We build paint-spraying equipment for steel fabricators and sell it through dealers, who install and service it.
Their customers now coat long beams by hand in solvent booths, and we want a long-reach painting robot arm on its own stand for that work.

1. Carry 15 kg at a reach of 2,900 mm, from the vertical axis to the centre of the wrist.
2. Six axes. Main axes at least 100°/s, wrist axes at least 300°/s. Swing at least 280° in all; each wrist axis at least one full turn each way.
3. Bear gun loads of 40, 25 and 15 N m about the fourth, fifth and sixth axes.
4. Return to a spot within 0.3 mm at the tool face.
5. Let a customer's hose bundle, 50 mm across, pass through the wrist to the tool face.
6. Work in a Zone 1 solvent atmosphere to the IEC 60079 rules, sealed to IP65. The booth has compressed air at 4 to 8 bar. Ready to spray within 10 minutes of switching on.
7. Run from a control cabinet outside the booth, on a 380 V, 5 kW supply.
8. If a main axis runs away at full speed, it must stop without the loss of a large part.
9. Stand within 1,000 by 1,000 mm on the floor, and weigh no more than 950 kg with its stand.
10. A dealer's fitter must be able to exchange the wrist on site with hand tools.
11. We plan 300 a year, at a works cost under €30,000 each.
12. We are machine builders. Tooling for any one part must stay under €10,000, and we have no machine for lapping gears.

---

**What full stretch costs**

The worst case at rest is the arm held out level. I budget 97 kg for the upper arm, 60 for the elbow, 25 for the forearm and 23 for the wrist, all with their drives. Axis 2 then holds 9.81 × (38 × 2.7 + 25 × 1.8 + 60 × 1.1 + 97 × 0.45), about 2,500 N m. Axis 3 holds 9.81 × (38 × 1.6 + 25 × 0.7 + 60 × 0.1), about 830 N m.

I divide the reach into 230 mm from axis 1 to axis 2, 1,070 mm of upper arm, and a forearm of 1,595 mm set 130 mm above axis 3. Since √(1,595² + 130²) = 1,600, the sum is 2,900. The forearm is the longer member because it is the slim one, 122 mm across for most of its length, and it works closest to the beam. The upper arm stands beside the turret. A fork round the turret would share the load between two bearings, but it would be wide and need a second bearing in line. One reducer with its own main bearings does the job from one side.

**Keeping sparks from solvent**

Flameproof motors would suit Zone 1, but they are heavy, and four motors ride at the elbow, where each kilogram costs axis 2 another 10.5 N m. I use ordinary servo motors in closed rooms, flushed with air and then held above booth pressure. The valve passes 200 l/min. A seven-minute purge brings in 1,400 litres, which I estimate at over seven changes of air. A relief valve in the turret's side cover opens at 0.8 bar. The purge valve, flow meter and encoder battery are live before the purge, so their circuits are intrinsically safe.

**Three large drives**

Axes 1 and 2 share one size of hollow cycloidal reducer, 59:1 inside, driven by a 22-tooth gear on a 72-tooth one, for 193:1. The hollow middle carries the cables. Axis 2 has a 17.5 N m motor: 17.5 × 193 × 0.85 gives 2,870 N m against 2,500, and the reducer is rated at 2,940. Axis 3 has a smaller reducer at 149:1 and an 8 N m motor, which give 1,010 N m against 830. At 120°/s motors 1 and 2 turn at 3,860 rpm, within their 5,000.

The cables twist only where they lie straight on an axis. The worst is axis 3, at 420° a metre; the thickest cable bears 450.

For a runaway I take the arm outstretched about axis 1: 38 × 2.9² + 25 × 2² + 60 × 1.3² + 97 × 0.7² is about 570 kg m², or 1,250 J at 120°/s. Each stop lug on axes 1 and 2 carries hollow steel tubes that fold at about 60 kN over 21 mm, which takes 1,260 J. A bent tube is renewed with one screw. A solid rubber buffer that short would pass much more force into the casting.

**A wrist with a hole through it**

An in-line wrist puts a pivot across the hose passage. I use two bends of 70° instead, so all three axes turn round a 65 mm bore.

Motors at the wrist would make its drive simple. They and their gearboxes weigh 14.7 kg, and moving them 1.5 m outward adds 216 N m to axis 3, for 1,040 against its 1,010. So they stay in the elbow. Separate solid shafts would have only 19 mm each beside a 70 mm passage in the forearm's 108 mm bore, bearings included. Three concentric tubes of 100, 80 and 70 mm fit, each with a 2 mm wall. The inner one, 1,142 mm long, twists 0.4 mrad under 15 N m.

The two inner tubes drive the wrist through bevel gears, so their motions add up: the middle tube turns with axes 4 and 5, the inner one with all three. At worst the tubes carry 40 + 25, 25 + 15 and 15 N m. The motors give 103, 86 and 36 continuously.

To keep play down, each wrist pinion in the elbow is split, with a spring turning its loose disc against the back flanks. The tubes end in slots that fit tapered dogs, and wave springs push them home. The wrist therefore plugs on: eight M5 screws hold it, and steady bushes keep the tubes centred while it is off.

**Metal and tooling**

The tooling limit rules out dies for parts of this size, and at 300 a year sand patterns pay. Base, gear case, turret and upper arm are ductile iron, where stiffness matters more than mass. Elbow, forearm and wrist housings are aluminium A356. Sand casting asks for draft, cores that can be held, and about 4 mm of stock on most machined faces. The forearm's 7 mm wall is set by stiffness: wrist and payload bend its straight part by about 0.5 mm, at only some 6 MPa.

Flat covers are laser cut, with rubber gaskets squeezed from 2 to 1.6 mm. Shafts, rings and hubs are turned. The two bent liners that keep hoses off the bevel gears are sintered from nylon powder, which needs no mould. The stand is welded from 120 mm steel tube.

**Putting it together, and hoses**

The first reducer and motor go into the gear case, the turret goes on top, and both go on the base. Upper arm, elbow, forearm and tubes follow. The wrist is shimmed on a bench and plugged on. Looms come next, then covers, and last the stand. The looms part at sockets behind the turret's side cover, so either half can be renewed. The battery is changed from outside.

Paint and air hoses run outside the arm in clamps. For full turns of the wrist they go inside, through a guide tube that crosses the purged elbow.

**Check against the brief**

1. Payload and reach: met; 15 kg at 2,900 mm, with axis 2 at 87% and axis 3 at 82% of rated torque. A gun that hangs further out, with 40 N m, makes that 89% and 86%.
2. Speed: met for each axis alone, at 120°/s, and 360, 420 and 530°/s at the wrist, except in the outstretched lift under point 7, which 5 kW holds below 97°/s. With all three wrist axes at 300°/s in the same sense, motor 6 would need 5,070 rpm against 5,000, so the controller then holds each to 295°/s. Travel: met, with 320° of swing and 540° each way at the wrist. The outside hoses follow only half a turn. Past that they could tear and spray solvent, so with them fitted the controller's safety limits hold the three wrist axes to 180° in all, counted from the pose in which the hoses are clamped. A dealer lifts these limits only once the hoses run inside.
3. Gun loads: met by the motors, as above; the life of the bevel teeth is to be tested.
4. Repeatability: to be tested. Each bevel pair has 0.04 mm of backlash, which shows most at the end of a long gun boom. On axis 1, 0.3 mm at 2,900 mm is only 0.1 mrad, so the reducer's maker must first state its play and wind-up.
5. Hose bundle: the 65 mm bore leaves room for it as far as the tool face; how a full bundle slides round the two bends is to be tested. Our own gun boom lets out only 32 mm.
6. Zone 1, IP65 and purge time: to be tested. The planned purge takes seven minutes. The outside conduits, 42 and 34 mm across, could hold a static charge: they must be specified in an antistatic material, which the model doesn't do yet.
7. Supply: 380 V isn't shown to be enough. The motors are rated for 400 V, so their speed and torque on 380 V must be confirmed with their maker. 5 kW is missed at the worst moment: lifting the outstretched arm at 100°/s takes 2,500 × 1.75 / 0.85 = 5.1 kW at the motor's shaft alone. The controller must slow that lift. Will the buyer take it slower than point 2 asks, or allow more than 5 kW for that moment?
8. Runaway: missed by the sums on all three main axes, and still to be tested. The folding forces are calculated, and the lugs see about 200 MPa at the first peak. On axis 1 the tube has no reserve for the turret's own inertia, or for a motor that keeps pushing. At rated torque motor 1 adds 9.6 × 193 × 0.85 × 0.021 / 0.22 = 150 J, for 1,400 against 1,260. On axis 2 the motor's peak, 2.5 times its rated torque, pushes with 2.5 × 2,870 / 0.172 = 42 kN. That leaves 18 of the tube's 60 kN, or 380 J over 21 mm, for almost the same arm, and axis 3 fares no better. So a stop circuit apart from the drives must cut the motor's power before a main axis meets its tubes. These must be longer and fold at a lower force, worked out for all that moves, the arm's weight and the reducers' tilting moments; the swing has 40° to spare for both.
9. Floor and mass: met, at 876 by 816 mm over the floor plates and an estimated 849 kg.
10. Wrist exchange: met in layout, with eight screws once the gun's hoses are off; the time is to be tested.
11. Cost: not costed. Shared reducers, sand castings, flat covers and printed liners serve it, but parts and assembly must be priced against the €30,000 before release.
12. Tooling: not costed; no part that we make needs a die or a metal mould. The hardened bevel pairs still need lapping, which has to be bought outside. That is the weakest point of the production plan. A gear maker must be found for it, and each part's patterns and core boxes quoted against the €10,000, before any are ordered.

**Short tubes**

The longer tubes, the power cut ahead of them and the antistatic outside conduits are not yet in the model that follows, and no robot may be released without them. The model also lacks the slower lift, which waits only for the buyer's answer. Its wrist ranges of 540° each way are for hoses that run inside. With the outside hoses that it shows, no robot may be released until the 180° limits are set in its controller.

design.py (build123d, millimetres) builds the pieces and their assembly, and ends with product, the parts list, where each made piece names the folder of its shop programs. Its other words: bodies: what moves as one, the first standing still; joins: how the copies of a body hold; joints: a tree, each at 0 in the pose drawn; flexible: thin and springy; loops: pins that close a linkage; couples: gears, screws, belts and cables; cables: drawn only; order: each copy with the way it comes from, and how far; show: about six seconds of the product at work; stands: false if it is held, hung or bolted down; mounted: what a wall, door or bench holds; yearly: how many are made in a year; spec: the ratings, loads, sizes and flows of such a product; drives: what moves each axis; tools: tool points with their payload; harnesses: wires and cables with their ends, holds and runs, cut to length. Part 1 of 5:

FILE: design.py
"""Six-axis painting robot with a hollow wrist, 15 kg at 2,900 mm, on its pedestal, with a spray gun."""

import functools
import math
from collections import namedtuple

from build123d import *


def polar(radius, angle, centre=(0, 0)):
    return centre[0] + radius * math.cos(math.radians(angle)), centre[1] + radius * math.sin(math.radians(angle))


def bolt_circle(diameter, count, start=0, centre=(0, 0)):
    return [polar(diameter / 2, start + 360 * k / count, centre) for k in range(count)]


def corners(length, width, centre=(0, 0)):
    return [(centre[0] + i * length / 2, centre[1] + j * width / 2) for i, j in ((1, 1), (-1, 1), (-1, -1), (1, -1))]


def oblong(length, width, radius, centre=(0, 0)):
    """The corner circles of a rounded rectangle."""
    return [(x, y, radius) for x, y in corners(length - 2 * radius, width - 2 * radius, centre)]


def facing(origin, normal, across=None):
    """A place on a face, with Z out of the metal."""
    return Plane(origin, x_dir=across, z_dir=normal).location


def up(z):
    return Pos(0, 0, z)


def down(z):
    return Pos(0, 0, z) * Rot(180, 0, 0)


def on(frame, spots, z=0, turned_over=False):
    return [frame * Pos(x, y) * (down(z) if turned_over else up(z)) for x, y in spots]


# kind: "drill", "flat" (flat floor), "sunk" (countersunk), "ream", "tap" (blind), "tap through" or "port" (fine thread)
Holes = namedtuple("Holes", "places d depth kind", defaults=("drill",))
Bearing = namedtuple("Bearing", "bore outside width")
PITCH = {3: 0.5, 4: 0.7, 5: 0.8, 6: 1, 8: 1.25, 10: 1.5, 12: 1.75, 14: 2, 16: 2, 20: 2.5}
CLEAR = {3: 3.4, 4: 4.5, 5: 5.5, 6: 6.6, 8: 9, 10: 11, 12: 13.5, 14: 15.5, 20: 22}
COUNTERBORE = {4: 7.5, 5: 10, 6: 11, 8: 15, 10: 18, 12: 20, 14: 24, 20: 36}
COUNTERSINK = 12  # ISO 10642 M5, set 0.4 under a round face
PORT, PORT_PITCH = 10, 1  # for taper plugs M10x1
DRAFT = math.tan(math.radians(1.2))
STOCK = 4  # on the cast faces that are machined
FIT = 0.06  # taken off the diameter of a pilot
TIGHT, SLIP = 0.005, 0.005  # on the radius of a bearing's seats: one ring is pressed, the other slides or is clamped
LEAD = 0.5  # lead-in chamfer
SEAL_LEAD = (1.5, 2.6)  # the 30 degree lead-in for an O-ring or a lip: across and along
SEAL_PRESS = 0.1  # a lip seal is so much larger than its seat
GASKET_SHEET, GASKET = 2, 1.6  # as cut, and as the screws squeeze it
SEAL_WASHERS = {4: (4.5, 7, 1), 6: (6.7, 11, 1), 8: (8.7, 14, 1)}  # under each screw whose hole opens into a purged room
EARTH_RING = 1  # the thickness of a ring terminal
EARTH_PAD, TOOTHED_WASHER = (20, 2), (6.4, 11, 0.7)  # a ring terminal lies on a cast pad of this diameter, spot-faced so deep and left bare
ZERO_PIN, WRIST_ZERO_PIN = 6, 4  # with an axis at zero, a pin passes from one link into the next; on the wrist a two-pin gauge bridges the seam
HERE = Location()

# ---- Axes
SHOULDER = (230, 650)  # axis 2, ahead of axis 1 and above the foot
UPPER_ARM = 1070
ELBOW_RISE = 130  # axis 4 above axis 3
FOREARM_REACH = 1595  # from axis 3 to where axes 4 and 5 meet
WRIST_BEND = 70  # axes 4, 5 and 6 enclose 110 degrees
WRIST_SPAN = 132  # along axis 5
WRIST_BORE = 65
POSE = {1: 10, 2: 26, 3: -38.7, 4: -102, 5: 28, 6: 102}
RANGE = {1: (-160, 160), 2: (-135, 135), 3: (-70, 250), 4: (-540, 540), 5: (-540, 540), 6: (-540, 540)}
SPEED = {1: 120, 2: 120, 3: 120, 4: 360, 5: 420, 6: 530}

# ---- Bought drives, sized as their class is and not from one catalogue; motors 1 to 3 are ordered with short shafts
Motor = namedtuple("Motor", "kw torque frame pilot circle screw length shaft shaft_length kg")
MOTORS = {1: Motor(3, 9.6, 130, 110, 145, 8, 225, 22, 38.5, 15), 2: Motor(5.5, 17.5, 130, 110, 145, 8, 286, 22, 38.5, 21.5), 3: Motor(2.5, 8, 100, 95, 115, 8, 223, 22, 38.5, 8.7),
          4: Motor(0.75, 2.4, 80, 70, 90, 6, 142, 19, 35, 3.3), 6: Motor(0.4, 1.27, 80, 70, 90, 6, 112, 19, 35, 2.4)}
MOTORS[5] = MOTORS[4]
MOTOR_FLANGE, MOTOR_PILOT, MOTOR_FACES = 10, 4, {2: oblong(136, 136, 22), 3: oblong(101, 101, 16)}
# Z runs from a reducer's output face toward its motor, which stands off centre along X with its flange turned; bolts are (circle, count, thread)
Reducer = namedtuple("Reducer", "carrier case flange flange_from seat length sleeve case_bolts carrier_bolts teeth ratio rated tilt kg turn")
LARGE = Reducer(200, 245, 290, 22, 50, 90, 60, (268, 16, 10), (160, 12, 14), 72, 59, 2940, 8000, (11.5, 21, 2.2), 0)
SMALL = Reducer(160, 200, 238, 18, 42, 72, 50, (219, 12, 8), (120, 12, 10), 52, 63, 1080, 2500, (6.5, 10.5, 1.1), -13)
REDUCERS = {1: LARGE, 2: LARGE, 3: SMALL}
MODULE, BACKLASH, PRESSURE_ANGLE = 2, 0.04, 20
GEAR_ROOM, MOTOR_SEAT = 28, 55  # the gear room's floor and the motor's flange, past the reducer's end
SLEEVE_SEAL = {60: 72, 50: 65}  # DIN 3760 lip seals, 8 wide
SEAL_WIDTH, SLEEVE_SUNK, SLEEVE_FLANGE = 8, 12, 6
CORD, CASE_SEAL, CARRIER_SEAL, SLEEVE_SEAL_AT = 3, 10, 7, 34  # O-rings, and where their grooves lie
INPUT_TEETH, INPUT_FACE, INPUT_LAND, INPUT_KEY = 22, (-51, -33), 50, (6, 13.8)  # DIN 6885 keyway: width, and depth from the axis
INPUT_NECK = (18, INPUT_FACE[1], -17)  # radius, from and to: the hob runs out here
INPUT_GEAR = [(11, -39), (15, -39), (15, INPUT_FACE[0], LEAD), (24, INPUT_FACE[0], LEAD), (24, INPUT_FACE[1]), INPUT_NECK[:2], INPUT_NECK[::2], (24, INPUT_NECK[2]),
              (INPUT_LAND / 2, INPUT_NECK[2] + SEAL_LEAD[1]), (INPUT_LAND / 2, -6, LEAD), (11, -6, LEAD)]
INPUT_SEAL_AT = 13  # the floor of its seat, under the motor's flange
PLANETARY, PLANETARY_LENGTH, PLANETARY_PILOT, PLANETARY_CIRCLE, PLANETARY_RATIO = 70, 88, 52, 62, 20
PINION_BORE, PINION_KEY = 16, (5, 10.3)  # DIN 6885 keyway
END_WASHER = 3  # thickness


def motor_offset(reducer):
    return MODULE * (reducer.teeth + INPUT_TEETH) / 2


def motor_place(reducer):
    return Pos(motor_offset(reducer), 0, reducer.length + MOTOR_SEAT) * Rot(0, 0, reducer.turn)


def bolts(pattern):
    return bolt_circle(pattern[0], pattern[1], 180 / pattern[1])


def carrier_dowel(reducer):
    return [(reducer.carrier_bolts[0] / 2, 0)]


def sleeve_screws(reducer):
    return bolt_circle(reducer.sleeve + 24, 4, 45)


def sleeve_holes(reducer):
    return [Holes(on(HERE, sleeve_screws(reducer), SLEEVE_FLANGE, True), CLEAR[5], SLEEVE_SUNK - SLEEVE_FLANGE)]


def sleeve_profile(reducer):
    r, end = reducer.sleeve / 2, reducer.length + GEAR_ROOM + 12
    return [(r - 4, SLEEVE_FLANGE, 1.5), (r + 18 - FIT / 2, SLEEVE_FLANGE, LEAD), (r + 18 - FIT / 2, SLEEVE_SUNK, LEAD), (r, SLEEVE_SUNK), (r, end, 1), (r - 4, end, 1)]


def seat_bores(axis):
    """What a housing is bored to for a drive, (diameter, from, to, centre): those from the reducer's side, and those from the motor's."""
    reducer = REDUCERS[axis]
    floor, face, motor = reducer.length + GEAR_ROOM, reducer.length + MOTOR_SEAT, (motor_offset(reducer), 0)
    return ([(reducer.case, reducer.seat, floor, (0, 0)), (SLEEVE_SEAL[reducer.sleeve], floor, floor + SEAL_WIDTH, (0, 0)),
             (reducer.sleeve + 2, floor + SEAL_WIDTH, floor + 14, (0, 0)), (reducer.sleeve - 8, floor + 14, face + 1, (0, 0))],
            [(MOTORS[axis].pilot, face, face - 5, motor), (SLEEVE_SEAL[INPUT_LAND], face - 5, face - INPUT_SEAL_AT, motor), (INPUT_LAND + 6, face - INPUT_SEAL_AT, floor - 1, motor)])


def motor_screws(axis):
    return bolt_circle(MOTORS[axis].circle, 4, 45)


def seat_holes(axis, frame):
    reducer = REDUCERS[axis]
    return [Holes([frame * Pos(x, y) * down(reducer.seat) for x, y in bolts(reducer.case_bolts)], reducer.case_bolts[2], 19, "tap"),
            Holes(on(frame * motor_place(reducer), motor_screws(axis)), MOTORS[axis].screw, 17, "tap")]


# ---- Clamps for conduits and cables: two halves, drawn together by two screws
CLAMP_LENGTH, CLAMP_WIDTH, CLAMP_HALF, CLAMP_SCREWS = 96, 25, 28, [(0, 36), (0, -36)]
AIR_CONDUIT, PAINT_CONDUIT, LOOM, ARM_LOOM = 42, 34, 20.5, 16
CLAMP_BITE = 1  # a clamp's bore is so much smaller than what it grips
WASHER = (6.4, 12, 1.6)  # ISO 7089 M6, on the plastic clamps
TIE_MOUNT = (28, 8)  # side and height
Post = namedtuple("Post", "flats length stud stud_length")  # hexagon spacers that carry clamps, tapped M6
BASE_POST, HUB_POST = Post(13, 120, 6, 14), Post(17, 75, 10, 25)
# A steel angle stands beside the sleeve of each main axis, and the loom is tied to it twice
LOOM_BRACKET, LOOM_BRACKET_THICK, LOOM_BRACKET_SCREWS = (44, 44, 235), 5, [(-32, 11), (-32, -11)]
TIE_HEIGHTS, TIE_HOLE, TIE_HOLES_APART = (205, 225), 8, 22
BRACKET_SEAT = (66, 2)  # diameter and depth of the spot face under its foot


def bracket_place(reducer, angle, sunk=0):
    return Rot(0, 0, angle + 180) * Pos(2 - reducer.sleeve / 2, 0, reducer.length + MOTOR_SEAT - sunk)


# ---- Hard stops: a cast lug carries a buffer on each side, which meets a dowelled block squarely
# A buffer is a hollow steel tube, screwed on through its floor, with a polyurethane plug that takes a touch. In a crash the tube folds, and is renewed:
# the large one takes 1,260 J (60 kN over 21 mm, after a peak of 80), the small one 290 J (23 kN over 13 mm, after a peak of 31). At the peak the lugs bear about 200 MPa.
Buffer = namedtuple("Buffer", "d length wall floor")
BUFFERS, BUFFER_TIP, LUG_ROOT = {"Large": Buffer(30, 40, 2.5, 3), "Small": Buffer(20, 25, 1.5, 2)}, 2, 2
# At the buffers' radius: half the lug's thickness, the angle by which its sides open outward, half the block's length, and the lug's width
Stop = namedtuple("Stop", "buffer radius lug flare block width")
STOPS = {1: Stop("Large", 220, 18, 0, 14, 56), 2: Stop("Large", 172, 20, 16, 35, 44), 3: Stop("Small", 160, 12, 0, 16, 36)}


def buffer_seat(stop, side=1):
    """On the lug, which lies along X."""
    return facing((stop.radius, side * stop.lug, 0), (*polar(1, side * (90 + stop.flare)), 0))


def stop_mitre(stop):
    """The angle by which a block's ends open outward, so that they lie flat on the buffer."""
    tip = buffer_seat(stop).position.dot(Vector(*polar(1, 90 + stop.flare))) + BUFFERS[stop.buffer].length
    return round(math.degrees(math.atan2(stop.block, stop.radius) + math.asin(tip / math.hypot(stop.block, stop.radius))), 1)


def wedge(x0, x1, half, angle):
    """The corners of a trapezium that is 2 x half wide at x = 0."""
    return [(x, side * (half + x * math.tan(math.radians(angle)))) for x, side in ((x0, -1), (x1, -1), (x1, 1), (x0, 1))]


def crush_profile(size):
    r, end = size.d / 2, size.length - BUFFER_TIP
    return [(CLEAR[6] / 2, 0), (r, 0), (r, end), (r - size.wall, end), (r - size.wall, size.floor), (CLEAR[6] / 2, size.floor)]


def lug_outline(stop, place, corner=4):
    spots = wedge(corner - stop.width / 2, stop.width / 2 - corner, stop.lug - corner / math.cos(math.radians(stop.flare)), stop.flare)
    return [(*tuple((place * Pos(stop.radius + x, y)).position)[:2], corner) for x, y in spots]


# ---- Pedestal
PEDESTAL, PEDESTAL_CENTRE, PEDESTAL_TOP = (740, 680), (-25, 0), 30
PEDESTAL_HEIGHT = 550
LEG, RAIL, TUBE_WALL, TUBE_CORNER, LOW_RAIL = 120, 80, 6, 10, 70
FLOOR_PLATE, FLOOR_PLATE_THICK, FLOOR_PLATE_OUT = 200, 15, 28
ANCHORS, VENT = [(68, 68), (-68, 68), (68, -68)], 16
HATCH = 400  # the base's bottom plate comes down through the pedestal's top
LEG_LENGTH = PEDESTAL_HEIGHT - PEDESTAL_TOP - FLOOR_PLATE_THICK
RAIL_VENT = [Holes([facing((0, 0, -RAIL / 2), (0, 0, -1))], 6, TUBE_WALL + 1)]

# ---- Base: Z up from the top of the pedestal
FOOT, FOOT_THICK, FOOT_SEAT = 640, 35, 33
FOOT_BOLTS = corners(460, 560) + corners(560, 460)
FOOT_DOWELS = [(295, 120), (295, -120)]
FOOT_EYES = corners(580, 370)  # M16, for the eye bolts by which the robot is slung
PEDESTAL_HOLES = [Holes(on(HERE, FOOT_BOLTS), 20, PEDESTAL_TOP, "tap through"), Holes(on(HERE, FOOT_DOWELS), 12, PEDESTAL_TOP, "ream")]
BASE_HEIGHT = 240  # to the face that carries the reducer
RECESS = 4  # the pilot recess for a reducer's carrier
BASE_DRUM = [(0, 20), (262, 20), (216, 143), (213, 200), (203, 208), (150, 232), (130, 232), (129, BASE_HEIGHT + RECESS), (0, BASE_HEIGHT + RECESS)]
BUTTRESS = ((30, 400, 626), (142, 280, 446))  # height, length and width at its foot and top
BUTTRESS_ROOM = ((38, 350, 560), (126, 256, 420))
BUTTRESS_NOTCHES, NOTCH_FLOOR = [oblong(84, 130, 12, (105, y)) for y in (322, -322)], 58
BOX_BACK, BOX_LENGTH, BOX_WIDTH, BOX_HEIGHT, DUCT_WIDTH = -395, 100, 280, 188, 220
BASE_ROOM = [(0, -40), (163, -40), (165, 30), (180, 36), (226, 36), (231, 46), (196, 140), (194, 186), (186, 194), (140, 208), (48, 208), (44, 212), (43, 290), (0, 290)]
BASE_WALL, BOX_MOUTH, BOX_MIDDLE, CARRIER_GRIP = 16, (210, 124), 94, 25
BOTTOM_PLATE, BOTTOM_THICK, BOTTOM_SUNK, BOTTOM_SCREWS = 380, 5, 14, bolt_circle(356, 12, 15)
CONNECTOR_PLATE, COVER_THICK = (262, 172), 6
BOX_FACE = facing((BOX_BACK, 0, BOX_MIDDLE), (-1, 0, 0), (0, -1, 0))
CONNECTOR_SCREWS = corners(238, 148) + corners(80, 148) + [(119, 0), (-119, 0)]
SOCKETS, SOCKET_HOLE, SOCKET_SCREWS = {"power": (30, -20), "signal": (-55, -20)}, 44, corners(44, 44)
AIR_PORTS, AIR_HOLE, EARTH_STUD = {"supply": (80, 38), "exhaust": (-80, 38)}, 16.5, (85, -30)
PURGE_SOCKET = (-28, 40)  # the intrinsically safe circuits have a socket of their own
BATTERY_AT, BATTERY = (25, 38), (24, 50, 16)  # its holder's thread, length behind the plate's face, and cap: the pack is changed from outside, with the controller on
STOP_1, STOP_1_POST, STOP_1_SCREWS = (50, 110, 44), (-22, 28, 84), corners(24, 82, (3, 0))  # the foot; the post's inner end, outer end and top
STOP_1_DOWEL = [(3, 0)]
ZERO_1 = [(160, 0)]
DRUM_THREADS = [Rot(0, 0, a) * facing((181, 0, 218), (24, 0, 53)) for a in (235, 265)]  # M8 in the drum's shoulder, for a guard
BASE_CEILING, LOOM_CLAMP_AT = 208, (-112, 0)  # the loom's clamp hangs from the ceiling on two posts
BASE_POSTS = on(Pos(*LOOM_CLAMP_AT), CLAMP_SCREWS, BASE_CEILING + 3, True)
BASE_EARTH = Pos(-65, -105) * Rot(0, 0, 135) * down(BASE_CEILING - 4)
BASE_COUNTERBORES = [Holes(on(HERE, FOOT_BOLTS, FOOT_THICK), COUNTERBORE[20], FOOT_THICK - FOOT_SEAT, "flat"), Holes([p * up(3) for p in BASE_POSTS], COUNTERBORE[10], 3, "flat"),
                     Holes(on(HERE, bolts(LARGE.carrier_bolts), BASE_HEIGHT - CARRIER_GRIP - 8, True), COUNTERBORE[14], 8, "flat"), Holes([BASE_EARTH * up(EARTH_PAD[1])], COUNTERBORE[14], EARTH_PAD[1], "flat")]
STOP_1_PLACE = Rot(0, 0, 180) * Pos(STOPS[1].radius, 0, BASE_HEIGHT + RECESS)
BASE_HOLES = [Holes(on(HERE, FOOT_BOLTS, FOOT_SEAT), CLEAR[20], FOOT_SEAT), Holes(on(HERE, FOOT_DOWELS, FOOT_THICK), 12, FOOT_THICK, "ream"),
              Holes(on(HERE, bolts(LARGE.carrier_bolts), BASE_HEIGHT), CLEAR[14], CARRIER_GRIP), Holes(on(HERE, carrier_dowel(LARGE), BASE_HEIGHT), 8, 11, "ream"),
              Holes(on(HERE, BOTTOM_SCREWS, BOTTOM_SUNK, True), 6, 11, "tap"), Holes(on(BOX_FACE, CONNECTOR_SCREWS), 6, 11, "tap"),
              Holes(on(STOP_1_PLACE, STOP_1_SCREWS), 12, 23, "tap"), Holes(on(STOP_1_PLACE, STOP_1_DOWEL), 20, 22, "ream"), Holes([*BASE_POSTS, BASE_EARTH], 6, 16, "tap"),
              Holes(on(HERE, FOOT_EYES, FOOT_THICK), 16, FOOT_THICK, "tap through"), Holes(on(HERE, ZERO_1, BASE_HEIGHT + RECESS), ZERO_PIN, 12, "ream"), Holes(DRUM_THREADS, 8, 10, "tap")]
SWING_STOP_HOLES = [Holes(on(HERE, STOP_1_SCREWS, 0, True), CLEAR[12], STOP_1[2]), Holes(on(HERE, STOP_1_DOWEL, 0, True), 20, 22, "ream"),
                    Holes(on(HERE, STOP_1_SCREWS, STOP_1[2]), COUNTERBORE[12], 12, "flat")]
# What stands on the tray, a ring that is welded on the bottom plate so that no hole goes through this
TRAY, TRAY_WINDOW, TRAY_THICK = 318, 130, 6
BOARD, BOARD_THICK, BOARD_AT, BOARD_SCREWS, BOARD_SPACER = (130, 64), 1.6, (-20, 102), corners(120, 54), 8
BOARD_SOCKETS = {**{f"J{axis}": (14 * axis - 49, -6) for axis in RANGE}, "J7": (-20, 20), "J8": (54, -2)}
PURGE_VALVE_AT, FLOW_METER_AT, UNIT_SCREWS = (-10, -105), (105, -40), [(0, 26), (0, -26)]
PURGE_VALVE, PURGE_COIL, FLOW_METER = (70, 36, 40), 36, (64, 36, 56)  # both are set at the works, and read in the cabinet
PURGE_OUTLETS = {room: facing((-PURGE_VALVE[0] / 2 - 14, y, PURGE_VALVE[2] / 2), (-1, 0, 0)) for room, y in (("elbow", -8), ("turret", 8))}
TRAY_HOLES = [Holes(on(Pos(*BOARD_AT), BOARD_SCREWS, TRAY_THICK), 3, TRAY_THICK, "tap through"),
              Holes([p for at in (PURGE_VALVE_AT, FLOW_METER_AT) for p in on(Pos(*at), UNIT_SCREWS, TRAY_THICK)], 4, TRAY_THICK, "tap through")]

# ---- Gear case of axis 1: Z up from the reducer's output face; a casting apart from the turret
NECK = [(145, LARGE.seat), (145, 78), (136, 84), (136, 102), (166, 129), (183, 130), (186, 133), (186, LARGE.length + MOTOR_SEAT)]
LUG_1 = (120, 81)  # the radius at which the lug begins, and the height of its middle
NECK_LUG, NECK_BUFFER_AT = oblong(120, STOPS[1].width, 5, (LUG_1[0] + 60, LUG_1[1])), 70  # the side of the lug, and the height of its buffers
NECK_GUSSET = ((0, 102, 54), (12, 102, 53), (31, 20, 52))  # it thickens the lug toward its root: distance from the middle, length and height
DRIVE_1 = Rot(0, 0, 120)
NECK_BOLTS, NECK_GRIP = [polar(160, a) for a in (15, 50, 85, 155, 180, 210, 240, 270, 305, 345)], 14
NECK_DOWELS = [polar(160, a) for a in (32, 225)]
NECK_BRACKET = DRIVE_1 * bracket_place(LARGE, 180)
NECK_BUFFERS = [up(NECK_BUFFER_AT) * buffer_seat(STOPS[1], side) for side in (1, -1)]
NECK_PORTS = [facing((*polar(136, a), 94), (*polar(1, a), 0)) for a in (255, 75)]
NECK_COUNTERBORES = [Holes(on(HERE, NECK_BOLTS, NECK[-1][1] - NECK_GRIP - 20, True), COUNTERBORE[12], 20, "flat")]
NECK_HOLES = [*seat_holes(1, DRIVE_1), Holes(on(HERE, NECK_BOLTS, NECK[-1][1]), CLEAR[12], NECK_GRIP), Holes(on(HERE, NECK_DOWELS, NECK[-1][1]), 8, 10, "ream"),
              Holes(on(NECK_BRACKET, LOOM_BRACKET_SCREWS), 6, 13, "tap"), Holes(NECK_PORTS, PORT, 15, "port"), Holes(NECK_BUFFERS, 6, 11, "tap"),
              Holes(on(HERE, ZERO_1, LARGE.seat + 2, True), ZERO_PIN, STOPS[1].width + 2, "ream")]

# ---- Turret: X forward, Y up from the foot, Z toward the upper arm
TURRET_FLOOR, TURRET_ROOF, TURRET_HALF, TURRET_BACK, TURRET_WALL = BASE_HEIGHT + NECK[-1][1], 793, 190, -193, 16
TURRET_SIDE = [(-126, 360, 42), (108, 360, 42), (*SHOULDER, 153), (-106, 764, 40), (-138, 700, 60), (-118, 500, 80)]
PAD = 3  # a machined face stands so far above the cast one
TURRET_FACE = TURRET_HALF + PAD
ARM_PLANE = TURRET_FACE + LARGE.seat  # the output faces of axes 2 and 3, beside axis 1
DRIVE_2 = Pos(*SHOULDER, ARM_PLANE) * Rot(0, 180, 0)
TURRET_SILL, TURRET_LINTEL, FLOOR_OPENING, FLOOR_LIP = 421, 772, 216, (276, 398)
TOOLING_HOLES = [polar(122, a) for a in (0, 50, 255, 310)]
LAND, COVER_EDGE = 24, 11  # the sealing face under a cover, and its screws from the edge
SIDE_COVER, SIDE_COVER_SCREWS = [(42, 440, 40), (162, 440, 40), (*SHOULDER, 136), (42, 746, 40)], 16
# A relief valve in the side cover vents the purged rooms straight outside. It opens just above the 0.7 bar of a purge, and passes all that a burst supply hose gives from 8 bar (48 g/s) at under 1 bar
RELIEF_VALVE, RELIEF_AT = (32, 24, 41, 30), (105, 465)  # thread, seat, width across flats and height
TOP_COVER, TOP_COVER_SCREWS = oblong(272, 316, 70, (34, 0)), 12
ROOF_FACE, FLOOR_FACE = facing((0, TURRET_ROOF, 0), (0, 1, 0), (1, 0, 0)), facing((0, TURRET_FLOOR, 0), (0, 1, 0), (1, 0, 0))
FITTING_FLANGE, FITTING_BORE, FITTING_BEND, FITTING_SCREWS = 76, 36, 42, [(0, 32), (-32, 0), (0, -32)]
TURRET_OUTLET = facing((TURRET_BACK - PAD, 505, 0), (-1, 0, 0), (0, -1, 0)) * Rot(0, 0, 25)
TURRET_SILENCER = Pos(20, 735) * down(TURRET_HALF - TURRET_WALL)  # where the turret's share of the purge air comes in
TURRET_BRACKET = DRIVE_2 * bracket_place(LARGE, 180, PAD + BRACKET_SEAT[1])
# The loom parts behind the side cover, at two sockets and a hose union in a steel angle, so that either half can be renewed
JUNCTION, JUNCTION_AT, JUNCTION_SCREWS = (44, 120, 115), facing((132, TURRET_SILL, 20), (0, 1, 0), (0, 0, -1)), [(-32, 0), (-32, -45)]
JUNCTION_SOCKETS, JUNCTION_UNION, UPRIGHT = {"Power": (-30, 50), "Encoder": (30, 50)}, (0, 97), facing((0, 0, 0), (1, 0, 0), (0, 1, 0))
JUNCTION_HOLES = Holes([p for at in JUNCTION_SOCKETS.values() for p in on(UPRIGHT * Pos(*at), SOCKET_SCREWS)], 4, LOOM_BRACKET_THICK, "tap through")
Angle = namedtuple("Angle", "size screws cuts holes")  # the cuts are in its upright: diameter and centres
ANGLES = {"Loom bracket": Angle(LOOM_BRACKET, LOOM_BRACKET_SCREWS, [(TIE_HOLE, [(side * TIE_HOLES_APART / 2, z) for z in TIE_HEIGHTS for side in (1, -1)])], []),
          "Junction bracket": Angle(JUNCTION, JUNCTION_SCREWS, [(SOCKET_HOLE, list(JUNCTION_SOCKETS.values())), (AIR_HOLE, [JUNCTION_UNION])], [JUNCTION_HOLES])}
STOP_2, STOP_2_SCREWS, STOP_2_DOWEL = (35, 40), [(2, 21.5), (2, -21.5)], [(0, 0)]  # width and height
STOP_2_PLACES = [Pos(*SHOULDER, TURRET_FACE) * Rot(0, 0, a) * Pos(STOPS[2].radius, 0) for a in (215.2, 239.8)]
STOP_2_PAD = [(*polar(r, a, SHOULDER), 6) for r, a in ((150, 199), (193, 199), (193, 227), (193, 256), (150, 256))]
SHOULDER_STOP_HOLES = [Holes(on(HERE, STOP_2_SCREWS, 0, True), CLEAR[12], STOP_2[1]), Holes(on(HERE, STOP_2_DOWEL, 0, True), 20, 22, "ream"),
                       Holes(on(HERE, STOP_2_SCREWS, STOP_2[1]), COUNTERBORE[12], 12, "flat")]
ZERO_2 = (154, 35)  # radius, and angle from the upper arm
TURRET_PORTS = [(74, 734), (52, 623), (100, 450)]
SHOULDER_PORTS = [facing((*polar(150, a, SHOULDER), 140), (*polar(1, a), 0)) for a in (45, -22.5)]
RATING_PLATE, RATING_PLATE_AT = (55, 115, 0.8), (34, 490)

# ---- Upper arm: X from axis 2 to axis 3, Z outward from the output faces
ARM_HUB, ARM_HEAD, ARM_WAIST, ARM_WAIST_AT, ARM_FLANK = 139, 97, 86, 520, 2000
ARM_SIDE = [(0, 0, ARM_HUB), (ARM_WAIST_AT, -ARM_WAIST - ARM_FLANK, -ARM_FLANK), (UPPER_ARM, 0, ARM_HEAD), (ARM_WAIST_AT, ARM_WAIST + ARM_FLANK, -ARM_FLANK)]
ARM_ARCH, ARM_OUTER, ARM_PARTING, ARM_WALL, ARM_FLOOR = ((-160, 4), (600, 38), (1190, 16)), 150, 75, 9, 30  # depths
ARM_POCKETS = ([(0, 0, 120), (172, -46, 45), (172, 46, 45)], [(UPPER_ARM, 0, 78), (935, 33, 40), (935, -33, 40)])
HUBS = {2: Rot(180, 0, 0), 3: Pos(UPPER_ARM, 0) * Rot(180, 0, 0)}
HUB_FACES, HUB_FLOORS, HUB_HOLE = {k: REDUCERS[k].case + 6 for k in HUBS}, {2: 104, 3: 75}, 40
STOP_3, STOP_3_SCREWS, STOP_3_DOWEL, STOP_3_ANGLE = (35, 22), [(7, 7.5), (7, -7.5)], [(-8, 0)], 27  # width and height
ZERO_3 = (128, 180)  # radius, and angle from the upper arm
ARM_ZEROS = {2: polar(*ZERO_2), 3: polar(*ZERO_3, (UPPER_ARM, 0))}
LUGS = {2: Rot(0, 0, -42.5) * up(-29), 3: Pos(UPPER_ARM, 0, -29.5) * Rot(0, 0, 180 + STOP_3_ANGLE)}  # at the height of their buffers
LUG_ENDS = {2: -46, 3: -39.5}
ARM_BUFFERS = {k: [LUGS[k] * buffer_seat(STOPS[k], side) for side in (1, -1)] for k in HUBS}
ARM_EARTH = Pos(112, 52, 37) * Rot(0, 0, 180)
ARM_BOSSES = {2: [(0, 0, 116), (*polar(190, -49.5), 11), (*polar(190, -35.5), 11), (*ARM_ZEROS[2], 12)],
              3: [(UPPER_ARM, 0, 90), (*ARM_ZEROS[3], 10), (*polar(STOPS[3].radius + 6, 180 + STOP_3_ANGLE, (UPPER_ARM, 0)), 21)]}
ARM_EYES = [facing((ARM_WAIST_AT + dx, ARM_WAIST + 1, ARM_PARTING + 20), (0, 1, 0)) for dx in (-60, 20)]  # M10, for eye bolts
ARM_HEAD_THREAD = facing((*polar(ARM_HEAD - 1, 78, (UPPER_ARM, 0)), 125), (*polar(1, 78), 0))  # M10 in the rim of the head, for a hose guide
# The loom crosses the arm in a gas-tight conduit, which two flanged bends join to the sleeves of axes 2 and 3
HUB_FITTINGS = {2: up(ARM_FLOOR - 3), 3: Pos(UPPER_ARM, 0, ARM_FLOOR - 3) * Rot(0, 0, 180)}
# Each bend stands on a riser, which lengthens the stretch of the loom that lies on the axis; the flange squeezes a grommet on the loom. Four screws hold both on the hub.
HUB_FLANGE, HUB_FLANGE_THICK, HUB_BEND, HUB_SCREWS, RISER = 96, 8, 42, bolt_circle(82, 4, 45), 40
GROMMET, GROMMET_THICK, GROMMET_SUNK, GROMMET_VENTS = 52, 8, 7, (6, bolt_circle(28, 4, 45))  # the purge air passes its vents
HUB_RISER = [(HUB_HOLE / 2, 0, 1), (HUB_FLANGE / 2, 0, LEAD), (HUB_FLANGE / 2, RISER, LEAD), (GROMMET / 2, RISER, LEAD), (GROMMET / 2, RISER - GROMMET_SUNK), (HUB_HOLE / 2, RISER - GROMMET_SUNK, 1)]
HUB_RISER_HOLES = [Holes(on(HERE, HUB_SCREWS, RISER), CLEAR[6], RISER), Holes(on(HERE, CLAMP_SCREWS, RISER), HUB_POST.stud, 20, "tap")]
HUB_BENDS = {k: place * up(RISER) for k, place in HUB_FITTINGS.items()}
EARTH_GLAND = Pos(-9, 0, 60)  # on the back of the shoulder's bend
ARM_CLAMPS = [Pos(x, 0, ARM_OUTER) for x in (268, 842)]
POST_PLACES = [p for place in HUB_BENDS.values() for p in on(place, CLAMP_SCREWS, HUB_FLANGE_THICK)]
ARM_COUNTERBORES = [*(Holes(on(HUBS[k], bolts(REDUCERS[k].carrier_bolts), -ARM_FLOOR, True), COUNTERBORE[REDUCERS[k].carrier_bolts[2]], ARM_FLOOR - CARRIER_GRIP, "flat") for k in HUBS),
                    Holes([ARM_EARTH * up(EARTH_PAD[1])], COUNTERBORE[14], EARTH_PAD[1], "flat")]
ARM_HOLES = [*(Holes(on(HUBS[k], bolts(REDUCERS[k].carrier_bolts)), CLEAR[REDUCERS[k].carrier_bolts[2]], CARRIER_GRIP) for k in HUBS),
             *(Holes(on(HUBS[k], carrier_dowel(REDUCERS[k])), 8, 11, "ream") for k in HUBS), Holes(on(HERE, ARM_ZEROS.values(), -RECESS - STOCK, True), ZERO_PIN, 50, "ream"),
             Holes(ARM_BUFFERS[2], 6, 11, "tap"), Holes(ARM_BUFFERS[3][:1], 6, 2 * STOPS[3].lug, "tap through"), Holes(ARM_EYES, 10, 20, "tap"), Holes([ARM_HEAD_THREAD], 10, 20, "tap through"),
             Holes([ARM_EARTH, *(p for place in HUB_FITTINGS.values() for p in on(place, HUB_SCREWS))], 6, 16, "tap"),
             Holes([p for clamp in ARM_CLAMPS for p in on(clamp, CLAMP_SCREWS)], 6, ARM_WALL, "tap through")]

# ---- Elbow housing: X along the forearm from axis 3, Y up, Z toward the upper arm
ELBOW_FRONT, ELBOW_HALF, ELBOW_WALL = 315, 147, 10
ELBOW_SIDE = [(0, 0, 142), (340, 68, 45), (340, 207, 45), (-76, 188, 78), (-52, 0, 102)]
ELBOW_NOSE = ((-170, 0, 350), (330, 133, 122))  # x, height and radius at the ends of the cone that rounds its nose
ELBOW_FACE, ELBOW_SEAT = ELBOW_HALF + PAD, ARM_PLANE - SMALL.seat
NOSE = facing((ELBOW_FRONT, ELBOW_RISE, 0), (1, 0, 0), (0, 1, 0))
DRIVE_3 = up(ARM_PLANE) * Rot(0, 0, 152) * Rot(180, 0, 0)  # motor 3 stands under the guide tube
ELBOW_BRACKET = DRIVE_3 * bracket_place(SMALL, 197, PAD + BRACKET_SEAT[1])
STOP_3_PLACE = up(ELBOW_SEAT) * Rot(0, 0, STOP_3_ANGLE) * Pos(STOPS[3].radius, 0)
ELBOW_ZERO = polar(ZERO_3[0], ZERO_3[1] + 90)
ELBOW_NECK = [(0, 0, 122), *((*polar(STOPS[3].radius + 10, STOP_3_ANGLE + a), 12) for a in (-7, 7))]
ELBOW_EYE = facing((60, 261.5, 0), (0, 1, 0))  # M12, for an eye bolt
ELBOW_PAD, ELBOW_PAD_HALF = oblong(62, 20, 3, (274, 252)), 30  # for a paint valve, on top of the nose
ELBOW_PAD_SCREWS = [facing((x, 262, z), (0, 1, 0)) for x, z in corners(40, 40, (274, 0))]
ELBOW_SIDE_THREADS, ELBOW_SIDE_WALL = [(112, 115), (112, 150)], 16  # M5, for a valve bracket; the wall is thicker behind them
ELBOW_COVER, ELBOW_COVER_SCREWS = [(0, 0, 136), (180, 16, 40), (180, 186, 40), (-76, 188, 72), (-52, 0, 96)], 16
ELBOW_INLET = Pos(-45, 200, ELBOW_FACE)
ELBOW_PORTS = [(176, 135), (60, 190), (150, -10)]
ELBOW_GREASE = [facing((*polar(121, a), 160), (*polar(1, a), 0)) for a in (215, 305)]
ELBOW_AIR, AIR_ELBOW_HEIGHT = facing((*polar(141, -66), 60), (*polar(1, -66), 0), (*polar(1, 24), 0)), 18  # where the blue tube senses the purge pressure
SILENCER, SILENCER_LENGTH, FLUSH_HOSE = Pos(88, -12) * down(ARM_PLANE - SMALL.length - MOTOR_SEAT + PAD), 45, 5  # where the purge air comes in
BLANKING_PLATE, BLANKING_THICK, BLANKING_HOLE, BLANKING_SCREWS = 152, 3, 90, bolt_circle(132, 6)
ELBOW_BACK = facing((-157, ELBOW_RISE, 0), (-1, 0, 0), (0, 1, 0))
# The back cover carries the tube that leads hoses through the purged room to the wrist's bore
BACK_COVER, BACK_SCREWS = oblong(220, 132, 24, (-44, 0)), corners(180, 108, (-44, 0)) + corners(60, 108, (-44, 0)) + [(55, 0), (-70, 0)]
BACK_MOUTH, GUIDE_TUBE, GUIDE_WALL, GUIDE_END = 80, 70, 2, -89  # its end is in the forearm's frame
GUIDE_LAND, GUIDE_LEAD = (69.5, 30), (1.1, 3)  # the turned end: diameter and length, and its 20 degree lead-in
EARTH_CLAMP, EARTH_CLAMP_AT = (18, 0.5, 19), facing((-85, ELBOW_RISE, 0), (0, 0, -1), (1, 0, 0))  # it earths tube and cover: width, band and height


def on_nose(x, angle):
    """A place on the cone of the nose, at an angle from its top."""
    (x0, y0, r0), (x1, y1, r1) = ELBOW_NOSE
    rise, taper, (cos, sin) = (y1 - y0) / (x1 - x0), (r1 - r0) / (x1 - x0), polar(1, angle)
    radius = r0 + taper * (x - x0)
    return facing((x, y0 + rise * (x - x0) + radius * cos, radius * sin), (-taper - rise * cos, cos, sin))


GEAR_PORTS = [on_nose(272, a) for a in (-50, -125)]  # grease for the ring gears and pinions
# The wrist's drives, in the forearm's frame
BULKHEAD, GEAR_CHAMBER, LOBE, NOSE_WALL, WRIST_CENTRES = (-86, -72), 140, 72, 28, 78
WRIST_DRIVES = {4: (60, 22, 56, -28), 5: (300, 25, 53, -46), 6: (180, 29, 49, -64)}  # bearing round axis 4, teeth of pinion and ring gear, where the teeth begin
RING_FACE, PINION_FACE = 15, 10
# Each pinion is a scissor gear: a spring turns a loose disc on its nose against the back flanks, so that the mesh has no play
PINION_NOSE, SCISSOR_PLAY, SCISSOR_SPRING, SCISSOR_TANG, SCISSOR_GAP, SCISSOR_NOTCH = 26, 0.05, (27, 37, 2.5), 5, 60, 17
PLANETARY_PLACES = {k: Rot(0, 0, drive[0]) * Pos(WRIST_CENTRES, 0) * down(BULKHEAD[0]) for k, drive in WRIST_DRIVES.items()}
PLANETARY_SCREWS = bolt_circle(PLANETARY_CIRCLE, 4, 45)
SUPPORT_FLANGE = 5
SUPPORT_HOLES = [Holes(on(HERE, PLANETARY_SCREWS, BULKHEAD[1] - BULKHEAD[0], True), CLEAR[5], SUPPORT_FLANGE)]

# ---- Forearm: Z along axis 4 from the elbow's front face, X up
FOREARM = 1085
FOREARM_RADIUS, FOREARM_WALL, FOREARM_FLANGE, WRIST_FLANGE = 61, 7, 18, 12
FOREARM_OUTSIDE = [(123, 0), (123, FOREARM_FLANGE - 1), (120, FOREARM_FLANGE + 2), (92, FOREARM_FLANGE + 3), (87, 26), (64, 200), (66, 205), (66, 222),
                   (FOREARM_RADIUS, 228), (FOREARM_RADIUS, FOREARM - 19), (64, FOREARM - 15), (74, FOREARM - 14), (74, FOREARM)]
FOREARM_ROOM = [(54, 0), (54, 16), (60, 22), (73, 24), (78, 32), (FOREARM_RADIUS - FOREARM_WALL, 215), (FOREARM_RADIUS - FOREARM_WALL, FOREARM)]
FOREARM_RIB, FOREARM_RIB_THICK, FOREARM_RIBS = [(58, 12), (112, 12), (108, 40), (65, 204), (58, 204)], 9, 9
ROOT_SPIGOT, WRIST_SPIGOT, WRIST_SPIGOT_FIT = 6, 4, 0.12
GATE_PAD = (60, 20, -63)  # length, width and face of the pad on the far side, where the metal enters
FOREARM_BOLTS, WRIST_BOLTS = bolt_circle(216, FOREARM_RIBS), (137, 8, 5)
FOREARM_DOWEL = [polar(108, 20)]
SPOT_CUTTER, SPOT_CIRCLE, SPOT_WIDTH = 80, 272, 8  # the flats under the root's screws
SADDLE_AT, SADDLE_RISE, BAND_AT, BAND_RISE, BAND_GAP, BAND_SCREWS = 267, 108, 835, 86, 1.5, (-78, 116)
SADDLE_SCREWS = [facing((*polar(FOREARM_RADIUS, a), 0), (*polar(1, a), 0)) for a in (80, -80)]
TEE_BEHIND = 40  # here the sensing tube joins the hoses in the paint conduit, and goes with them to the cabinet
FOREARM_HOLES = [Holes(on(HERE, FOREARM_BOLTS, 0, True), CLEAR[10], FOREARM_FLANGE), Holes(on(HERE, FOREARM_DOWEL, 0, True), 8, 11, "ream"),
                 Holes(on(HERE, bolts(WRIST_BOLTS), FOREARM), CLEAR[5], WRIST_FLANGE), Holes([up(SADDLE_AT) * p for p in SADDLE_SCREWS], 5, FOREARM_WALL + 1, "tap through")]

# ---- Ring gears and drive tubes, in the forearm's frame
BEARINGS = {"6815": Bearing(75, 95, 10), "6820": Bearing(100, 125, 13), "7005": Bearing(70, 81, 5), "8005": Bearing(80, 91, 5), "8008": Bearing(80, 96, 8), "9008": Bearing(90, 106, 8),
            "11008": Bearing(110, 126, 8)}
ABUTMENT = (120, 2)  # the relief behind the 6820, diameter and depth: the shoulder touches its outer ring only
# A bush under the outer ring of the 6815 catches the guide tube in a funnel and centres it in a bore, before the tube's end reaches the O-ring that shuts the purged room
BULKHEAD_BORE, GUIDE_FLANGE, GUIDE_BORE, GUIDE_SEAL, GUIDE_SEAL_AT = 84, 2.5, 69.7, 69, -98
GUIDE_SEAT = BULKHEAD[1] - BEARINGS["6815"].width - GUIDE_FLANGE
GUIDE_GROOVE = (GUIDE_LAND[0] / 2 + 2.4, GUIDE_SEAL_AT - 2, GUIDE_SEAL_AT + 2)  # radius, from and to
GUIDE_BUSH = [(39.5, -120), ((BULKHEAD_BORE - FIT) / 2, -120, 1), ((BULKHEAD_BORE - FIT) / 2, GUIDE_SEAT), (47.3, GUIDE_SEAT, 0.3), (47.3, GUIDE_SEAT + GUIDE_FLANGE), (45, GUIDE_SEAT + GUIDE_FLANGE),
              (42, GUIDE_SEAT + 1.5), (33, GUIDE_SEAT + 1.5, 1), (33, GUIDE_END + 3), (GUIDE_BORE / 2, GUIDE_END + 3), (GUIDE_BORE / 2, GUIDE_GROOVE[2]), GUIDE_GROOVE[::2], GUIDE_GROOVE[:2],
              (GUIDE_BORE / 2, GUIDE_GROOVE[1]), (GUIDE_BORE / 2, -107)]
# The dogs are wedges with chamfered tips. Each ring gear can slide 2.5 each way in its bearing, and a soft wave spring behind it drives the dogs home at both ends of its tube, so that they have no play.
DOG, DOG_HEIGHT, DOG_ROOT, DOG_TAPER, DOG_POINT = 16, 16, 3.5, 4, 2.5  # the flanks begin above the root, and lean in by the taper
DOG_GAP, SLOT_FLARE, SLOT_DEPTH = 2, 2, 12  # from a tube's end to its hub; the chamfer at a slot's mouth, and where its round end begins
RING_GEAR_END = 36
TUBE_START, DRIVE_TUBE_WALL = RING_GEAR_END - DOG_HEIGHT + DOG_GAP, 2
# The springs stand in a row, so that 160 N is left for each tube, and 45 N at least when its train is 1.5 long or short: bore, outside, where it begins, fitted height, and newtons
WAVE_SPRINGS, WAVE_TRAVEL = {4: (80.4, 84.4, -31, 12, 160), 5: (70.4, 74.4, -49, 10, 320), 6: (75.4, 82.6, -72, 8, 480)}, 12
# At both ends of the forearm a lip seal between each two shafts keeps the grease from the open couplings. The dogs are turned under the seals' lands, behind a ramp.
SHAFT_SEALS, SEAL_GAP, LAND_RAMP = {"Shaft seal 70": (70, 76, 4), "Shaft seal 80": (80, 88, 4), "Hub seal": (80, 93, 4)}, 0.5, (0.4, 1.5)


def land_end(radius, z, end):
    """A seal's land ends at z, and the dogs at the end."""
    return (radius - SLIP, z), (radius - LAND_RAMP[0], z + LAND_RAMP[1]), (radius - LAND_RAMP[0], end, LEAD)


NEEDLE, PINION_HUB = Bearing(30, 37, 16), 29.97  # HK 3016, which runs on the hubs of pinions 4 and 5
PASSAGE_CAP = (GUIDE_TUBE - 2 * GUIDE_WALL, 8)  # diameter and width; it keeps overspray out of the guide tube while the hoses run outside
RING_LANDS = {5: -5, 6: -25}  # where they end
RING_GEARS = {4: [(45.5 - TIGHT, -28, 0.3), (58, -28, LEAD), (58, -13, LEAD), (53, -13), (53, -8.5), (50 - SLIP, -8.5), (50 - SLIP, RING_GEAR_END, LEAD), (43, RING_GEAR_END, LEAD), (43, -9.5), (44, -9.5),
                  (44, -14, 0.3), (45.5 - TIGHT, -14)],
              5: [(40.5 - TIGHT, -46, 0.3), (55, -46, LEAD), (55, -31, LEAD), (40 - SLIP, -31), *land_end(40, RING_LANDS[5], RING_GEAR_END), (36, RING_GEAR_END, LEAD), (36, -29.5), (38, -29.5),
                  (38, -34, 0.3), (40.5 - TIGHT, -34)],
              6: [(WRIST_BORE / 2, -80, 1.5), (37.5 - SLIP, -80, LEAD), (37.5 - SLIP, -64), (51, -64, LEAD), (51, -49, LEAD), (35 - SLIP, -49), *land_end(35, RING_LANDS[6], RING_GEAR_END),
                  (WRIST_BORE / 2, RING_GEAR_END, LEAD)]}
DRIVE_TUBES = {4: (100, 186), 5: (80, 168), 6: (70, 116)}  # diameter, and where it ends short of the wrist's centre
# With the wrist off, bushes keep the tubes' free ends centred: one is bonded in the forearm, the others on tubes 5 and 6
STEADY_BUSHES, STEADY_WIDTH, STEADY_AT, BOND = {4: (100.8, 111.9), 5: (80.1, 95.2), 6: (70.1, 75.2)}, 16, 1052, 0.1


def hub_end(axis):
    """The tips of the dogs in the wrist."""
    return DRIVE_TUBES[axis][1] - DOG_GAP + DOG_HEIGHT


def dog_half(height):
    return DOG / 2 - (height - DOG_ROOT) * math.tan(math.radians(DOG_TAPER))


# One side of a dog and of a slot: half the width, and the height over the hub or the depth in the tube
DOG_FLANK = [(DOG / 2, DOG_ROOT), (dog_half(DOG_HEIGHT - DOG_POINT), DOG_HEIGHT - DOG_POINT), (dog_half(DOG_HEIGHT - DOG_POINT) - DOG_POINT - 1, DOG_HEIGHT + 1)]
SLOT_FLANK = [(dog_half(DOG_GAP + SLOT_FLARE) + SLOT_FLARE + 1, -1), *((dog_half(DOG_GAP + depth), depth) for depth in (SLOT_FLARE, SLOT_DEPTH))]


def bush_profile(inside, outside, width, edge=0.3):
    return [(inside / 2, 0, edge), (outside / 2, 0, edge), (outside / 2, width, edge), (inside / 2, width, edge)]


def steady_profile(axis):
    return bush_profile(*STEADY_BUSHES[axis], STEADY_WIDTH, 1)


def tube_length(axis):
    return FOREARM_REACH - ELBOW_FRONT - DRIVE_TUBES[axis][1] - TUBE_START


def pinion_face(axis):
    """Where a pinion's teeth begin and end, from its reducer's face."""
    start = WRIST_DRIVES[axis][3] - BULKHEAD[0]
    return start, start + PINION_FACE


def pinion_tip(axis):
    return MODULE * (WRIST_DRIVES[axis][1] + 2) / 2


def pinion_profile(axis):
    (z0, z1), tip, nose = pinion_face(axis), pinion_tip(axis), (PINION_NOSE - FIT) / 2
    end = z1 + RING_FACE - PINION_FACE + SCISSOR_SPRING[2] + 4 * SCISSOR_PLAY
    return [(PINION_BORE / 2, 8, LEAD), (PINION_HUB / 2, 8, LEAD), (PINION_HUB / 2, z0), (tip, z0, LEAD), (tip, z1, LEAD), (nose, z1), (nose, end, LEAD), (PINION_BORE / 2, end, LEAD)]


def scissor_profile(axis):
    return bush_profile(PINION_NOSE, 2 * pinion_tip(axis), RING_FACE - PINION_FACE)


def support_profile(axis):
    """The quill that holds a needle bearing close behind a pinion's teeth; it shares the reducer's bore and screws."""
    face, end, pilot, seat, rim = BULKHEAD[1] - BULKHEAD[0], pinion_face(axis)[0] - 1, (PLANETARY_PILOT - FIT) / 2, NEEDLE.outside / 2 - 2 * TIGHT, LOBE / 2 - 0.5
    return [(16.5, face - 5, LEAD), (pilot, face - 5, LEAD), (pilot, face), (rim, face, 0.3), (rim, face + SUPPORT_FLANGE, 0.3), (22, face + SUPPORT_FLANGE), (22, end, LEAD),
            (seat, end, LEAD), (seat, end - NEEDLE.width), (16.5, end - NEEDLE.width)]


# ---- Wrist: each piece's Z runs along its axis, away from the point where that axis meets its neighbour
MIDDLE_RADIUS, MIDDLE_BORE, MIDDLE_IN, MIDDLE_OUT = 71, 60, 76, 58  # the middle housing, and its legs along axes 4 and 5
OUTER_RADIUS, OUTER_BORE, OUTER_IN, OUTER_OUT = 58, 47.5, 59, 47  # the outer housing, and its legs along axes 5 and 6
MIDDLE_BOLTS, OUTER_BOLTS, FLANGE_BOLTS = (134, 12, 4), (106, 8, 4), (72.5, 8, 4)

BELL_MOUTH, BELL_SEAL_AT = 127, 170  # the seat of its rear seal is also the forearm's pilot
BELL = [(77, 80, LEAD), (86, 80, 2), (86, 98), (77, 152), (77, 166), (74, 170), (74, 195, LEAD), (BELL_MOUTH / 2, 195, LEAD), (BELL_MOUTH / 2, BELL_SEAL_AT), (63 - TIGHT, BELL_SEAL_AT),
        (63 - TIGHT, 158), (60, 158), (60, 104), (63 - TIGHT, 104), (63 - TIGHT, 95, LEAD), (73, 95), (73, 86), (77, 86)]
BELL_PORT, BELL_ZERO = facing((0, 80.5, 131), (0, 6, 1)), facing((-86, 0, 91), (-1, 0, 0))
BELL_HOLES = [Holes(on(HERE, bolts(WRIST_BOLTS), 195), 5, 15, "tap"), Holes([BELL_PORT], PORT, 22, "port"), Holes([BELL_ZERO], WRIST_ZERO_PIN, 5, "ream")]
# The wrist's inside
ROLL_HUB_RELIEF, BEND_RELIEF = (53.5, 165.5, 169.5), (51.2, 61.5, 64)  # radius, from and to
ROLL_HUB_THREAD, BEND_THREAD = (110, 2, 182, ROLL_HUB_RELIEF[2]), (104, 1, 72, BEND_RELIEF[2])
ROLL_FLANGE = 90  # the back of the flange on which the roll seal runs
ROLL_BEARINGS, BEND_BEARINGS, TWIST_BEARINGS, IDLER_BEARINGS, OUTPUT_BEARING = (96, 158), (72, 143), (48, 95), (42, 40), 43
# Each bevel shaft is located both ways, so no spring force reaches the teeth: a shoulder or a fixed sleeve lies between the outer rings of its two bearings.
# A peeled shim behind a gear sets the backlash of its mesh, and one at the far bearing takes out the end play.
# Another matches the roll spacer to the shoulders of the bell, so that the lock nut's force bypasses the rollers. The shims have their peeled thickness
SHIM = 1
SHIMS = {"Bend shim": (90.2, 96, SHIM), "Twist shim": (70.2, 74, SHIM), "Bearing shim": (80.2, 84, SHIM), "Roll shim": (110.2, 115, SHIM)}
RETAINERS, RETAINER_GROOVE = {70: (68.4, 74.4, 1.2), 80: (78.2, 85, 1.2)}, 1.3  # spiral rings, by their shaft
RETAINER_AT = {70: TWIST_BEARINGS[1] + BEARINGS["7005"].width + SHIM, 80: BEND_BEARINGS[1] + BEARINGS["8005"].width + SHIM}
SPACERS = {"Roll spacer": (110.1, 115, ROLL_BEARINGS[1] - ROLL_BEARINGS[0] - 8 - SHIM)}


def retainer_groove(shaft):
    """Radius, from and to."""
    end = RETAINER_AT[shaft] + RETAINERS[shaft][2]
    return RETAINERS[shaft][0] / 2, end - RETAINER_GROOVE, end


def grooved(shaft):
    """From a bearing's seat through the ring's groove to the seal's land."""
    floor, z0, z1 = retainer_groove(shaft)
    return (shaft / 2 + TIGHT, z0), (floor, z0), (floor, z1), (shaft / 2 - SLIP, z1)


# The sleeves' ends are relieved, and touch the outer rings only. Three screws hold the one in the bend input bevel, and the hand's dowels the one in the bend output bevel.
TWIST_SPACER = [(38.5, 53), (40.47, 53, 0.3), (40.47, 95, 0.3), (38.5, 95), (38.5, 94), (35.6, 94), (35.6, 54), (38.5, 54)]
IDLER_SLEEVE = [(43.3, 47), (45.47, 47, 0.3), (45.47, 74), (45, 75), (45, 87), (43.3, 87), (43.3, 86), (40.6, 86), (40.6, 48), (43.3, 48)]
SPACER_COLLAR, SPACER_SCREW_AT, SPACER_SCREWS = 48.5, 62.5, range(0, 360, 120)
HUB_SEAL_AT, TWIST_SEAL_AT = 153, 104
ROLL_HUB = [(53 + SLIP, 72, LEAD), (62 - FIT / 2, 72, LEAD), (62 - FIT / 2, MIDDLE_IN), (MIDDLE_RADIUS, MIDDLE_IN, 0.3), (MIDDLE_RADIUS, ROLL_FLANGE - 2.5), (MIDDLE_RADIUS - 0.9, ROLL_FLANGE), (57.5, ROLL_FLANGE),
            (57.5, 96), (55 - SLIP, 96), (55 - SLIP, ROLL_HUB_RELIEF[1]), ROLL_HUB_RELIEF[:2], ROLL_HUB_RELIEF[::2], (55, ROLL_HUB_RELIEF[2]), (55, ROLL_HUB_THREAD[2], 1.3), (49.8, ROLL_HUB_THREAD[2]),
            (49.8, hub_end(4), LEAD), (46.8, hub_end(4), LEAD), (46.8, 160), (46.5, 158.5), (46.5, HUB_SEAL_AT), (45.5 + SLIP, HUB_SEAL_AT, 0.3), (45.5 + SLIP, BEND_BEARINGS[1]), (43.5, BEND_BEARINGS[1]),
            (43.5, 112), (46, 108), (46, 82), (50, 82), (50, 80), (53 + SLIP, 80)]
# A nut clamps the inner rings of axis 4, and another that of axis 5; a seal runs on each
LOCK_NUT, BEND_NUT = [(55, 0), (57.9, 0), (59, 3), (59, 14, LEAD), (55, 14)], [(52, 0), (57.1, 0), (58, 2.5), (58, 10.5, 0.3), (52, 10.5)]
LOCK_NUT_SLOT = (8, 2.5)  # width and depth of the slots for a tubular key
ROLL_HUB_HOLES = [Holes(on(HERE, bolts(MIDDLE_BOLTS), MIDDLE_IN, True), CLEAR[4], ROLL_FLANGE - MIDDLE_IN)]
Bevel = namedtuple("Bevel", "teeth face rim")
# After hardening and grinding, each pair is lapped on a bevel lapping machine and marked as a set
BEVEL_MODULE, BEVEL_ADDENDUM, BEVEL_DEDENDUM, BEVEL_BACKLASH, PITCH_CONE = 3.5, 2.8, 3.5, 0.02, 90 - WRIST_BEND / 2  # the backlash comes off each gear's teeth
INNER_BEVEL, OUTER_BEVEL = Bevel(25, 7.5, 45.3), Bevel(32, 8, 57.5)
BEVEL_HEIGHTS = (-BEVEL_DEDENDUM, -3, -2.2, -1.2, 0, 1.5, BEVEL_ADDENDUM + 0.4)  # a flank is one smooth curve through these points of the involute
# A liner is a sintered bend with a ground steel land bonded on each end, in a jig. The seals in the gears run on the lands and centre it;
# a pin in a rubber bush keeps its post from swinging, and leaves it free toward the cast wall.
LINER_WALL, LINER_LEG, LINER_POST, LINER_GAP, LINER_BUSH = 1.5, 30, 14, 4, (6, 10, 8)
LINER_RADIUS, LINER_SEAT = WRIST_BORE / 2 + LINER_WALL, [(WRIST_BORE / 2, 40.5), (34.5, 40.5), (34.5, 37), (35.5, 37)]
LINER_LAND = [(34.3, 25), (35.1, 25), (35.1, 32), (LINER_RADIUS, 32), (LINER_RADIUS, 38), (33.6, 39.5), (WRIST_BORE / 2, 39.5, 0.3), (WRIST_BORE / 2, LINER_LEG), (34.3, LINER_LEG)]
SQUEEZE = 0.3  # on both diameters of these seals
LINER_SEAL = (2 * LINER_RADIUS - SQUEEZE, 2 * LINER_SEAT[-1][0] + SQUEEZE, 3)
HAND_SPIGOT = 49.99  # radius; the outer housing slides on, and is held by six screws and three dowels with a pulling thread
IDLER_SPIGOT, IDLER_PRESS = 36.5, 0.04  # radius, and the interference on it
OUTPUT_END = 55.7  # of the twist output bevel; the gap to the tool flange leaves room to peel its shim
# The hubs run from behind the teeth round to the bore under them
BEVEL_GEARS = {"bend input": (OUTER_BEVEL, [(57.5, 54, 1), (SPACER_COLLAR, 54), (SPACER_COLLAR, 71), (45 + TIGHT, 71), (45 + TIGHT, 81), (44.5, 83), (44.5, 104, 1), (42, 104), (42, 141), (40 + TIGHT, 141),
                                           *grooved(80), *land_end(40, 160, hub_end(5)), (36, hub_end(5), 1.5), (36, 108), (38, 108), (38, 100, 0.3), (40.5 + SLIP, 100), (40.5 + SLIP, 45, LEAD), (46.3, 45)]),
               "bend output": (OUTER_BEVEL, [(57.5, 54), (55 - SLIP, 54), (55 - SLIP, BEND_RELIEF[1], LEAD), BEND_RELIEF[:2], BEND_RELIEF[::2], (52, BEND_RELIEF[2]), (52, BEND_THREAD[2], 0.7),
                                            (HAND_SPIGOT, BEND_THREAD[2]), (HAND_SPIGOT, 93, LEAD), (45.5 + SLIP, 93, LEAD), (45.5 + SLIP, 41, 0.3), (46.3, 41)]),
               "twist input": (INNER_BEVEL, [(45.3, 42, 1), (37, 42), (37, 47), (35 + TIGHT, 47), *grooved(70), *land_end(35, 110, hub_end(6)), (WRIST_BORE / 2, hub_end(6), LEAD), *LINER_SEAT]),
               "first idler": (INNER_BEVEL, [(45.3, 38), (42, 38), (42, IDLER_BEARINGS[0] - SHIM), (40 + TIGHT, IDLER_BEARINGS[0] - SHIM), (40 + TIGHT, 52, LEAD), (IDLER_SPIGOT + IDLER_PRESS, 52), (IDLER_SPIGOT + IDLER_PRESS, 80, LEAD),
                                            (WRIST_BORE / 2, 80, LEAD), *LINER_SEAT]),
               "second idler": (INNER_BEVEL, [(45.3, 38), (42, 38), (42, IDLER_BEARINGS[1]), (40 + TIGHT, IDLER_BEARINGS[1]), (40 + TIGHT, 46), (39.7, 47), (39.7, 80, 0.3), (IDLER_SPIGOT, 80, LEAD), (IDLER_SPIGOT, 51.5),
                                             (WRIST_BORE / 2, 51.5), *LINER_SEAT]),
               "twist output": (INNER_BEVEL, [(45.3, 38), (42.5, 38), (42.5, OUTPUT_BEARING - SHIM), (40 - SLIP, OUTPUT_BEARING - SHIM), (40 - SLIP, OUTPUT_END, LEAD),
                                            (WRIST_BORE / 2, OUTPUT_END, LEAD), *LINER_SEAT])}
SOCKET_SCREW_AT, HAND_SCREWS, HAND_DOWELS = 81, range(30, 360, 60), range(60, 360, 120)
